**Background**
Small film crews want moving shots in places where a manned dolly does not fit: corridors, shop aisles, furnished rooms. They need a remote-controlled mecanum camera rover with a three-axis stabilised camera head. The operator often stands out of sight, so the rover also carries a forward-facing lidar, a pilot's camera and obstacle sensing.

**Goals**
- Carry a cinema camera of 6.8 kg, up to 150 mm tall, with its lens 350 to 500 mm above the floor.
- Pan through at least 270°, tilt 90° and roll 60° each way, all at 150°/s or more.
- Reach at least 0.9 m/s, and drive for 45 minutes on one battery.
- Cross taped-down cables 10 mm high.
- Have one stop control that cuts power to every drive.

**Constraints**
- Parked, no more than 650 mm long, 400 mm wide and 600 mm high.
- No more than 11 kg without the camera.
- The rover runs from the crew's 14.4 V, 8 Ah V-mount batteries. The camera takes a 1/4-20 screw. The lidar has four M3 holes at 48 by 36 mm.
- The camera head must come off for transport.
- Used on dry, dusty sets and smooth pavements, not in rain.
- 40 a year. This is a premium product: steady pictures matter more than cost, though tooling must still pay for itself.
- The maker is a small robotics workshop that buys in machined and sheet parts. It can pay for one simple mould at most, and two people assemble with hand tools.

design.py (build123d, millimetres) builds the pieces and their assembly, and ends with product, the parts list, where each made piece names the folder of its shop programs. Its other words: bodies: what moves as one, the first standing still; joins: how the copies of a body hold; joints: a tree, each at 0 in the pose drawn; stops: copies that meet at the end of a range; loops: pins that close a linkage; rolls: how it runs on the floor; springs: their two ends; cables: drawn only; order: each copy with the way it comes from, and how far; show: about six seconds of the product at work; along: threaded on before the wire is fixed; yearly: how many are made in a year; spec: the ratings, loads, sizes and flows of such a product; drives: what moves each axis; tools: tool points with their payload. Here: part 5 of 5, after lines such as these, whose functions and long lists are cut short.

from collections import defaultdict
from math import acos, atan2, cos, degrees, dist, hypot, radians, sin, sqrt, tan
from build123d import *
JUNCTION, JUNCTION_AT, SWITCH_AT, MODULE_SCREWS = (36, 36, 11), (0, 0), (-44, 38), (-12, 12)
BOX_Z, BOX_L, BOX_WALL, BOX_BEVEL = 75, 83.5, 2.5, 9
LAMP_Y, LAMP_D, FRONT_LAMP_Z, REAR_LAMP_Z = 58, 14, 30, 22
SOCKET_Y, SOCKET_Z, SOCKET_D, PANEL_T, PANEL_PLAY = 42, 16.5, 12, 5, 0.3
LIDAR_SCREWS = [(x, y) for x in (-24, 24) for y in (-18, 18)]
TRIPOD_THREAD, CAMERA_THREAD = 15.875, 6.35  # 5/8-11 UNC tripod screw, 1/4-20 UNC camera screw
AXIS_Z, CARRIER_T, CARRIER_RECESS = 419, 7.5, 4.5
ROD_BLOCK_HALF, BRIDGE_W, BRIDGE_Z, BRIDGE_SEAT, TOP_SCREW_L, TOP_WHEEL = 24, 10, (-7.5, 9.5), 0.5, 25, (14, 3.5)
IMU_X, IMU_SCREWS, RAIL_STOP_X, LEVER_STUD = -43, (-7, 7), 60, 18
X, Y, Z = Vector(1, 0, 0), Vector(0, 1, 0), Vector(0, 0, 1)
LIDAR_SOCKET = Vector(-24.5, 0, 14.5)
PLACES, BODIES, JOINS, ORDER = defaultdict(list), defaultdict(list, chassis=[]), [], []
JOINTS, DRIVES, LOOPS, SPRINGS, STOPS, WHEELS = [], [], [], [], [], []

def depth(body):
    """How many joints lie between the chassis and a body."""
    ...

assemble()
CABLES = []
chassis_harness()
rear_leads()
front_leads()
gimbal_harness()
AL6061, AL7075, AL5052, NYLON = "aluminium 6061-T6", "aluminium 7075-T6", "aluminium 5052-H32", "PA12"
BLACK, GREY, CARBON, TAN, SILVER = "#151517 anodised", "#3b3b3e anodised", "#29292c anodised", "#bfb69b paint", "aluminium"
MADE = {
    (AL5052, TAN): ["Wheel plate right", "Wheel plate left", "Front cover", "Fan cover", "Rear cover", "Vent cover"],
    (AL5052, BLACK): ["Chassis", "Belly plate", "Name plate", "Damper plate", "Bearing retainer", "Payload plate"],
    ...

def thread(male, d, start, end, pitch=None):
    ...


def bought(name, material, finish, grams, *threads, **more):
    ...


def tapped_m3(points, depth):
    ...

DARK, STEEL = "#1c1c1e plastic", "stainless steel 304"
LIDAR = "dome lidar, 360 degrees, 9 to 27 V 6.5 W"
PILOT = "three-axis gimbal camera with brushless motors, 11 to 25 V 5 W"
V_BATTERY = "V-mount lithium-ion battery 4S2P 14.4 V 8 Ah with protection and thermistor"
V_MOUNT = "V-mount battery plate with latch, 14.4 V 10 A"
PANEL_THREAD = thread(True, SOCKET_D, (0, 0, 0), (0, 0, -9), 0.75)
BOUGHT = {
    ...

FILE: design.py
    "Toggle lever": bought("folding cam lever with M3 x 16 stud", AL6061, SILVER, 2.2, thread(True, 3, (0, 0, 0), (0, 0, -16))),
    "Saddle lever": bought("wing lever with M4 x 18 stud", AL6061, GREY, 5, thread(True, 4, (0, 0, 0), (0, 0, -LEVER_STUD))),
    "Rail stop screw": bought("knurled thumb screw M3 x 6", STEEL, "blackened steel", 0.8, thread(True, 3, (0, 0, 0), (0, 0, -6))),
    "Camera screw": bought("captive camera screw 1/4-20 x 7 with hexagon socket", STEEL, "stainless steel", 3.5, thread(True, CAMERA_THREAD, (0, 0, 6.2), (0, 0, 10.5))),
    "Camera top screw": bought("knurled screw 1/4-20 x 25 with hexagon socket", STEEL, "stainless steel", 9, thread(True, CAMERA_THREAD, (0, 0, 0), (0, 0, -TOP_SCREW_L))),
    "Knurled nut": bought("knurled lock nut 1/4-20", AL6061, GREY, 0.7, thread(False, CAMERA_THREAD, (0, 0, 0), (0, 0, 5))),
    "Inertial sensor": bought("cased inertial sensor, 8 to 36 V 0.3 W, CAN with terminator", AL6061, GREY, 14),
    "Gimbal battery": bought("lithium-polymer pack 4S 14.8 V 650 mAh with protection, thermistor and XT30 socket", "ABS", DARK, 62),
    "Battery": bought(V_BATTERY, "PC-ABS", "#111113 plastic", 560),
    "Charge window": bought(V_BATTERY, "PC", "#14b4f0 plastic", 0.05),
    "Test key": bought(V_BATTERY, "PC", "#f2f2f2 plastic", 0.1),
    "Status window": bought(V_BATTERY, "PC", "#4cb648 plastic", 0.05),
    "Battery mount": bought(V_MOUNT, "PC-ABS", "#111113 plastic", 70),
    "Battery release": bought(V_MOUNT, "PC-ABS", "#5c9bc7 plastic", 3),
    "Strain relief": bought("split strain relief for two 5.5 mm cables, 24 x 11.5 opening", "rubber EPDM", "black rubber", 3.5),
    "Wire sleeve": bought("flanged cable sleeve for a 5 mm hole", "rubber EPDM", "black rubber", 0.06),
    "Trunk grommet": bought("oval grommet for a 30 x 20 slot", "rubber EPDM", "black rubber", 0.8),
    "Lead grommet": bought("split grommet for a 9 mm hole", "rubber EPDM", "black rubber", 0.3),
    "Harness junction": bought("cased harness junction block with latching sockets, 32 ways, 5 A", "PA6", DARK, 24, *tapped_m3([(x, 0) for x in MODULE_SCREWS], 5.5)),
    "Ethernet switch": bought("cased five-port Ethernet switch, 5 V 1 W", AL6061, BLACK, 18, *tapped_m3([(x, 0) for x in MODULE_SCREWS], 5.5)),
    "Compute module": bought("compute module 55 x 40, 5 V 6 W", "FR4", "green plastic", 14),
    "Heat sink": bought("extruded heat sink 34 x 40 x 8.5", "aluminium 6063-T6", BLACK, 13),
    "Thermal pad": bought("thermal pad 10 x 33 x 3.5, soft gap filler of 3 W/mK", "silicone", "#8f9aa6 plastic", 3),
    "Thermal pad strip": bought("thermal pad 3.5 x 26 x 3, soft gap filler of 6 W/mK", "silicone", "#8f9aa6 plastic", 0.8),
    "Autopilot": bought("cased autopilot with inertial unit, 5 V 1.5 W", "ABS", "#d9731a plastic", 28),
    "Video link": bought("video and control radio link with Ethernet and an analogue input, 12 V 4 W", AL6061, SILVER, 40),
    "Radio receiver": bought("cased radio control receiver with arming output, 5 V 0.5 W", "ABS", DARK, 5),
    "Distance sensor": bought("time-of-flight distance sensor with stored I2C address, 5 V 0.25 W", "ABS", "#b9b9b9 plastic", 3),
    "Lamp": bought("LED lamp module 14 mm, 12 V 1 W", AL6061, "#e8e8e2 plastic", 3, thread(True, LAMP_D, (0, 0, 0), (0, 0, -8), 1)),
    "Panel nut M12": bought("knurled panel nut M12 x 0.75", "brass C360", "chrome", 0.9, thread(False, SOCKET_D, (0, 0, 0), (0, 0, 2), 0.75)),
    "Panel nut M14": bought("knurled panel nut M14 x 1", "brass C360", "chrome", 1, thread(False, LAMP_D, (0, 0, 0), (0, 0, 2), 1)),
    "USB socket": bought("USB-C panel socket, 12 mm", "PA6", DARK, 3, PANEL_THREAD),
    "Ethernet socket": bought("Ethernet panel socket, ix type, 12 mm", "PA6", DARK, 3, PANEL_THREAD),
    "Power button": bought("flush latching push switch 12 mm, 24 V 2 A", AL6061, SILVER, 4, PANEL_THREAD),
    "Stop button": bought("flush latching stop switch 12 mm, normally closed, 24 V 2 A", AL6061, "#c0281e paint", 4, PANEL_THREAD),
    "Reversing camera": bought("wide-angle camera module, 5 V 0.6 W", "ABS", DARK, 3),
    "Fan": bought("fan 30 x 30 x 7, 5 V 0.6 W", "PBT-GF30", "#333336 plastic", 6),
    "Antenna jack": bought("SMA bulkhead jack 1/4-36", "brass C360", "brass", 3, thread(True, 6.35, (0, 0, 6), (0, 0, -BOX_WALL), 0.706)),
    "Jack nut": bought("SMA nut 1/4-36", "brass C360", "brass", 0.4, thread(False, 6.35, (0, 0, 0), (0, 0, 1.8), 0.706)),
    "Front antenna": bought("rod antenna 70 mm, SMA", "ABS", DARK, 5, thread(False, 6.35, (0, 0, 2), (0, 0, 6), 0.706)),
    "Rear antenna": bought("rod antenna 95 mm, SMA", "ABS", DARK, 6, thread(False, 6.35, (0, 0, 2), (0, 0, 6), 0.706)),
    "Lidar": bought(LIDAR, "aluminium A380", "#a9a9a9 paint", 235, *tapped_m3(LIDAR_SCREWS, 5.5), thread(True, 12, LIDAR_SOCKET - 7 * X, LIDAR_SOCKET - X, 1)),
    "Lidar dome": bought(LIDAR, "PC", "#8a55c8 plastic", 30),
    "Lidar plug": bought("angled M12 plug, 12 ways", "brass C360", "chrome", 8, thread(False, 12, (0, 0, 2), (0, 0, 7), 1)),
    "Pilot base": bought(PILOT, "PC-ABS", DARK, 38),
    "Pilot yaw arm": bought(PILOT, AL6061, BLACK, 16),
    "Pilot roll arm": bought(PILOT, AL6061, BLACK, 16),
    "Pilot head": bought(PILOT, AL6061, BLACK, 25),
    "Damper ball": bought("silicone damper ball for a 5 mm hole", "silicone", "#a8322d plastic", 0.4),
}

product = {
    "name": "Mecanum camera rover with three-axis gimbal",
    "yearly": 40,
    "pieces": {**{name: {"folder": name.lower().replace(" ", "_"), "material": material, "finish": finish} for (material, finish), names in MADE.items() for name in names}, **BOUGHT},
    "bodies": dict(BODIES),
    "joins": JOINS,
    "joints": sorted(JOINTS, key=lambda joint: depth(joint["on"])),
    "drives": DRIVES,
    "loops": LOOPS,
    "springs": SPRINGS,
    "stops": STOPS,
    "rolls": {"along": [1, 0, 0], "wheels": WHEELS},
    "tools": [{"on": "Camera plate-1", "at": [0, 0, AXIS_Z], "payload_kg": 6.8}],  # a balanced camera has its weight where the axes cross
    # Supply rails
    #   14.4 V 10 A   V-mount battery, battery lead, 10 A fuse and main FET on the power board; the power button works its gate. The two converters take 2.4 A of it
    #   14.4 V 6.5 A  motor rail, behind the stop FET and a 5 milliohm shunt. The wheel controller reads the shunt by an INA219, holds the four motors to 6.5 A together,
    #                 and stops them under 13.2 V. It ramps every start and stop to 2 m/s2, half of what would tip the rover with a camera of 6.8 kg
    #   12 V 3 A      converter on the power board: rear lamps; and by signal trunk, junction, front trunk and a 3 A fuse on the carrier board: front lamps, lidar, pilot camera, video link
    #   5 V 1 A       converter on the power board: Ethernet switch, receiver, reversing camera, wheel encoders, rear and side distance sensors, rear fan
    #   5 V 2 A       converter on the carrier board: compute module, autopilot, front and upward distance sensors, front fan
    #   29.6 V 10 A   the gimbal's two packs in series, each by its own XT30 lead and with a diode that bridges it while it is changed; then a 10 A fuse and the main FET
    #                 on the gimbal board, and a fuse for each axis: 2.5 A for pan and for roll, 5 A for the two tilt motors
    # Stop line
    #   The stop button, normally closed, and the receiver's arming FET tie the line STOP to ground in series. Three gates draw their current through them, so that a press or disarming by radio cuts all ten drives, and a broken wire those beyond it:
    #   the stop FET of the wheels, the pilot camera's FET (by junction and front trunk),
    #   and the gimbal's main FET (by junction, pan slip ring, pan bus, the gimbal's power button and a small FET that keeps the line under 12 V).
    #   While the stop FET is off, a brake FET lays 2.4 ohm across the motor rail, which the rolling motors feed through their drivers' diodes
    # Loads
    #   wheel motors, 4       a DRV8874 each on the power board, limited to 3.2 A and cooled by the sled; motor trunk (8 cores of 0.34 mm2, contacts of 5 A), junction, motor lead. In use they brake by shorting
    #   wheel encoders, 4     inputs of the power board's controller; motor lead, junction, signal trunk
    #   rear lamps            FET on the power board; own leads. Rear fan, stop button, power button, reversing camera, receiver: own leads and plugs there
    #   distance sensors      rear and both sides on the power board's I2C bus, each with an address of its own: the rear by its lead, the sides by lead, junction and signal trunk.
    #                         Front and upward on the compute module's two I2C buses; own leads
    #   front lamps           FET on the carrier board; own leads. Front fan, autopilot (CAN and serial), USB socket: own leads and plugs there
    #   Ethernet              lidar, pilot camera, video link, compute module and panel socket: own leads to the carrier board, and the network trunk to the switch's five ports
    #   reversing video       signal trunk, junction and front trunk to the video link's analogue input
    #   pan, roll, 2 x tilt   on each motor's axis board a DRV8313 that trips at 2.5 A and is cooled by the motor cap, an MA730 encoder, and an input for the winding's thermistor, by which the current is cut back from 80 C;
    #                         phase and thermistor leads through the motor cap
    #   pan bus               supply, CAN and STOP: gimbal board, left pan tube, pan board; CAN, STOP and ground go on by the slip ring and a lead that plugs into the junction
    #   roll and tilt bus     CAN, and a supply and ground core of 3 A for each motor: gimbal board, roll board, roll slip ring (three ways for each pole), fork tubes, both tilt boards;
    #                         from the right one by the tilt slip ring to the inertial sensor
    #   CAN                   one bus; its two terminators are on the power board and in the inertial sensor, and each of the made controllers has a resonator
    "cables": CABLES,
    "order": ORDER,
    "show": [
        {"move": {"roll": 300, "pilot yaw": 70, "pilot pitch": -40}, "seconds": 1.5},
        {"move": {"pan": 75, "tilt": 45, "pilot yaw": -70, "pilot roll": 20}, "seconds": 1.5},
        {"move": {"roll": 0, "pan": -60, "tilt": -95, "gimbal roll": 35, "pilot pitch": 20, "pilot roll": -20}, "seconds": 2},
        {"move": {"pan": 0, "tilt": 0, "gimbal roll": 0, "pilot yaw": 0, "pilot roll": 0, "pilot pitch": 0}, "seconds": 1.5},
    ],
    "spec": {"grams": 8400, "size": [576, 361, 541], "volts": 14.4, "watts": 150, "run_hours": 0.75},
}
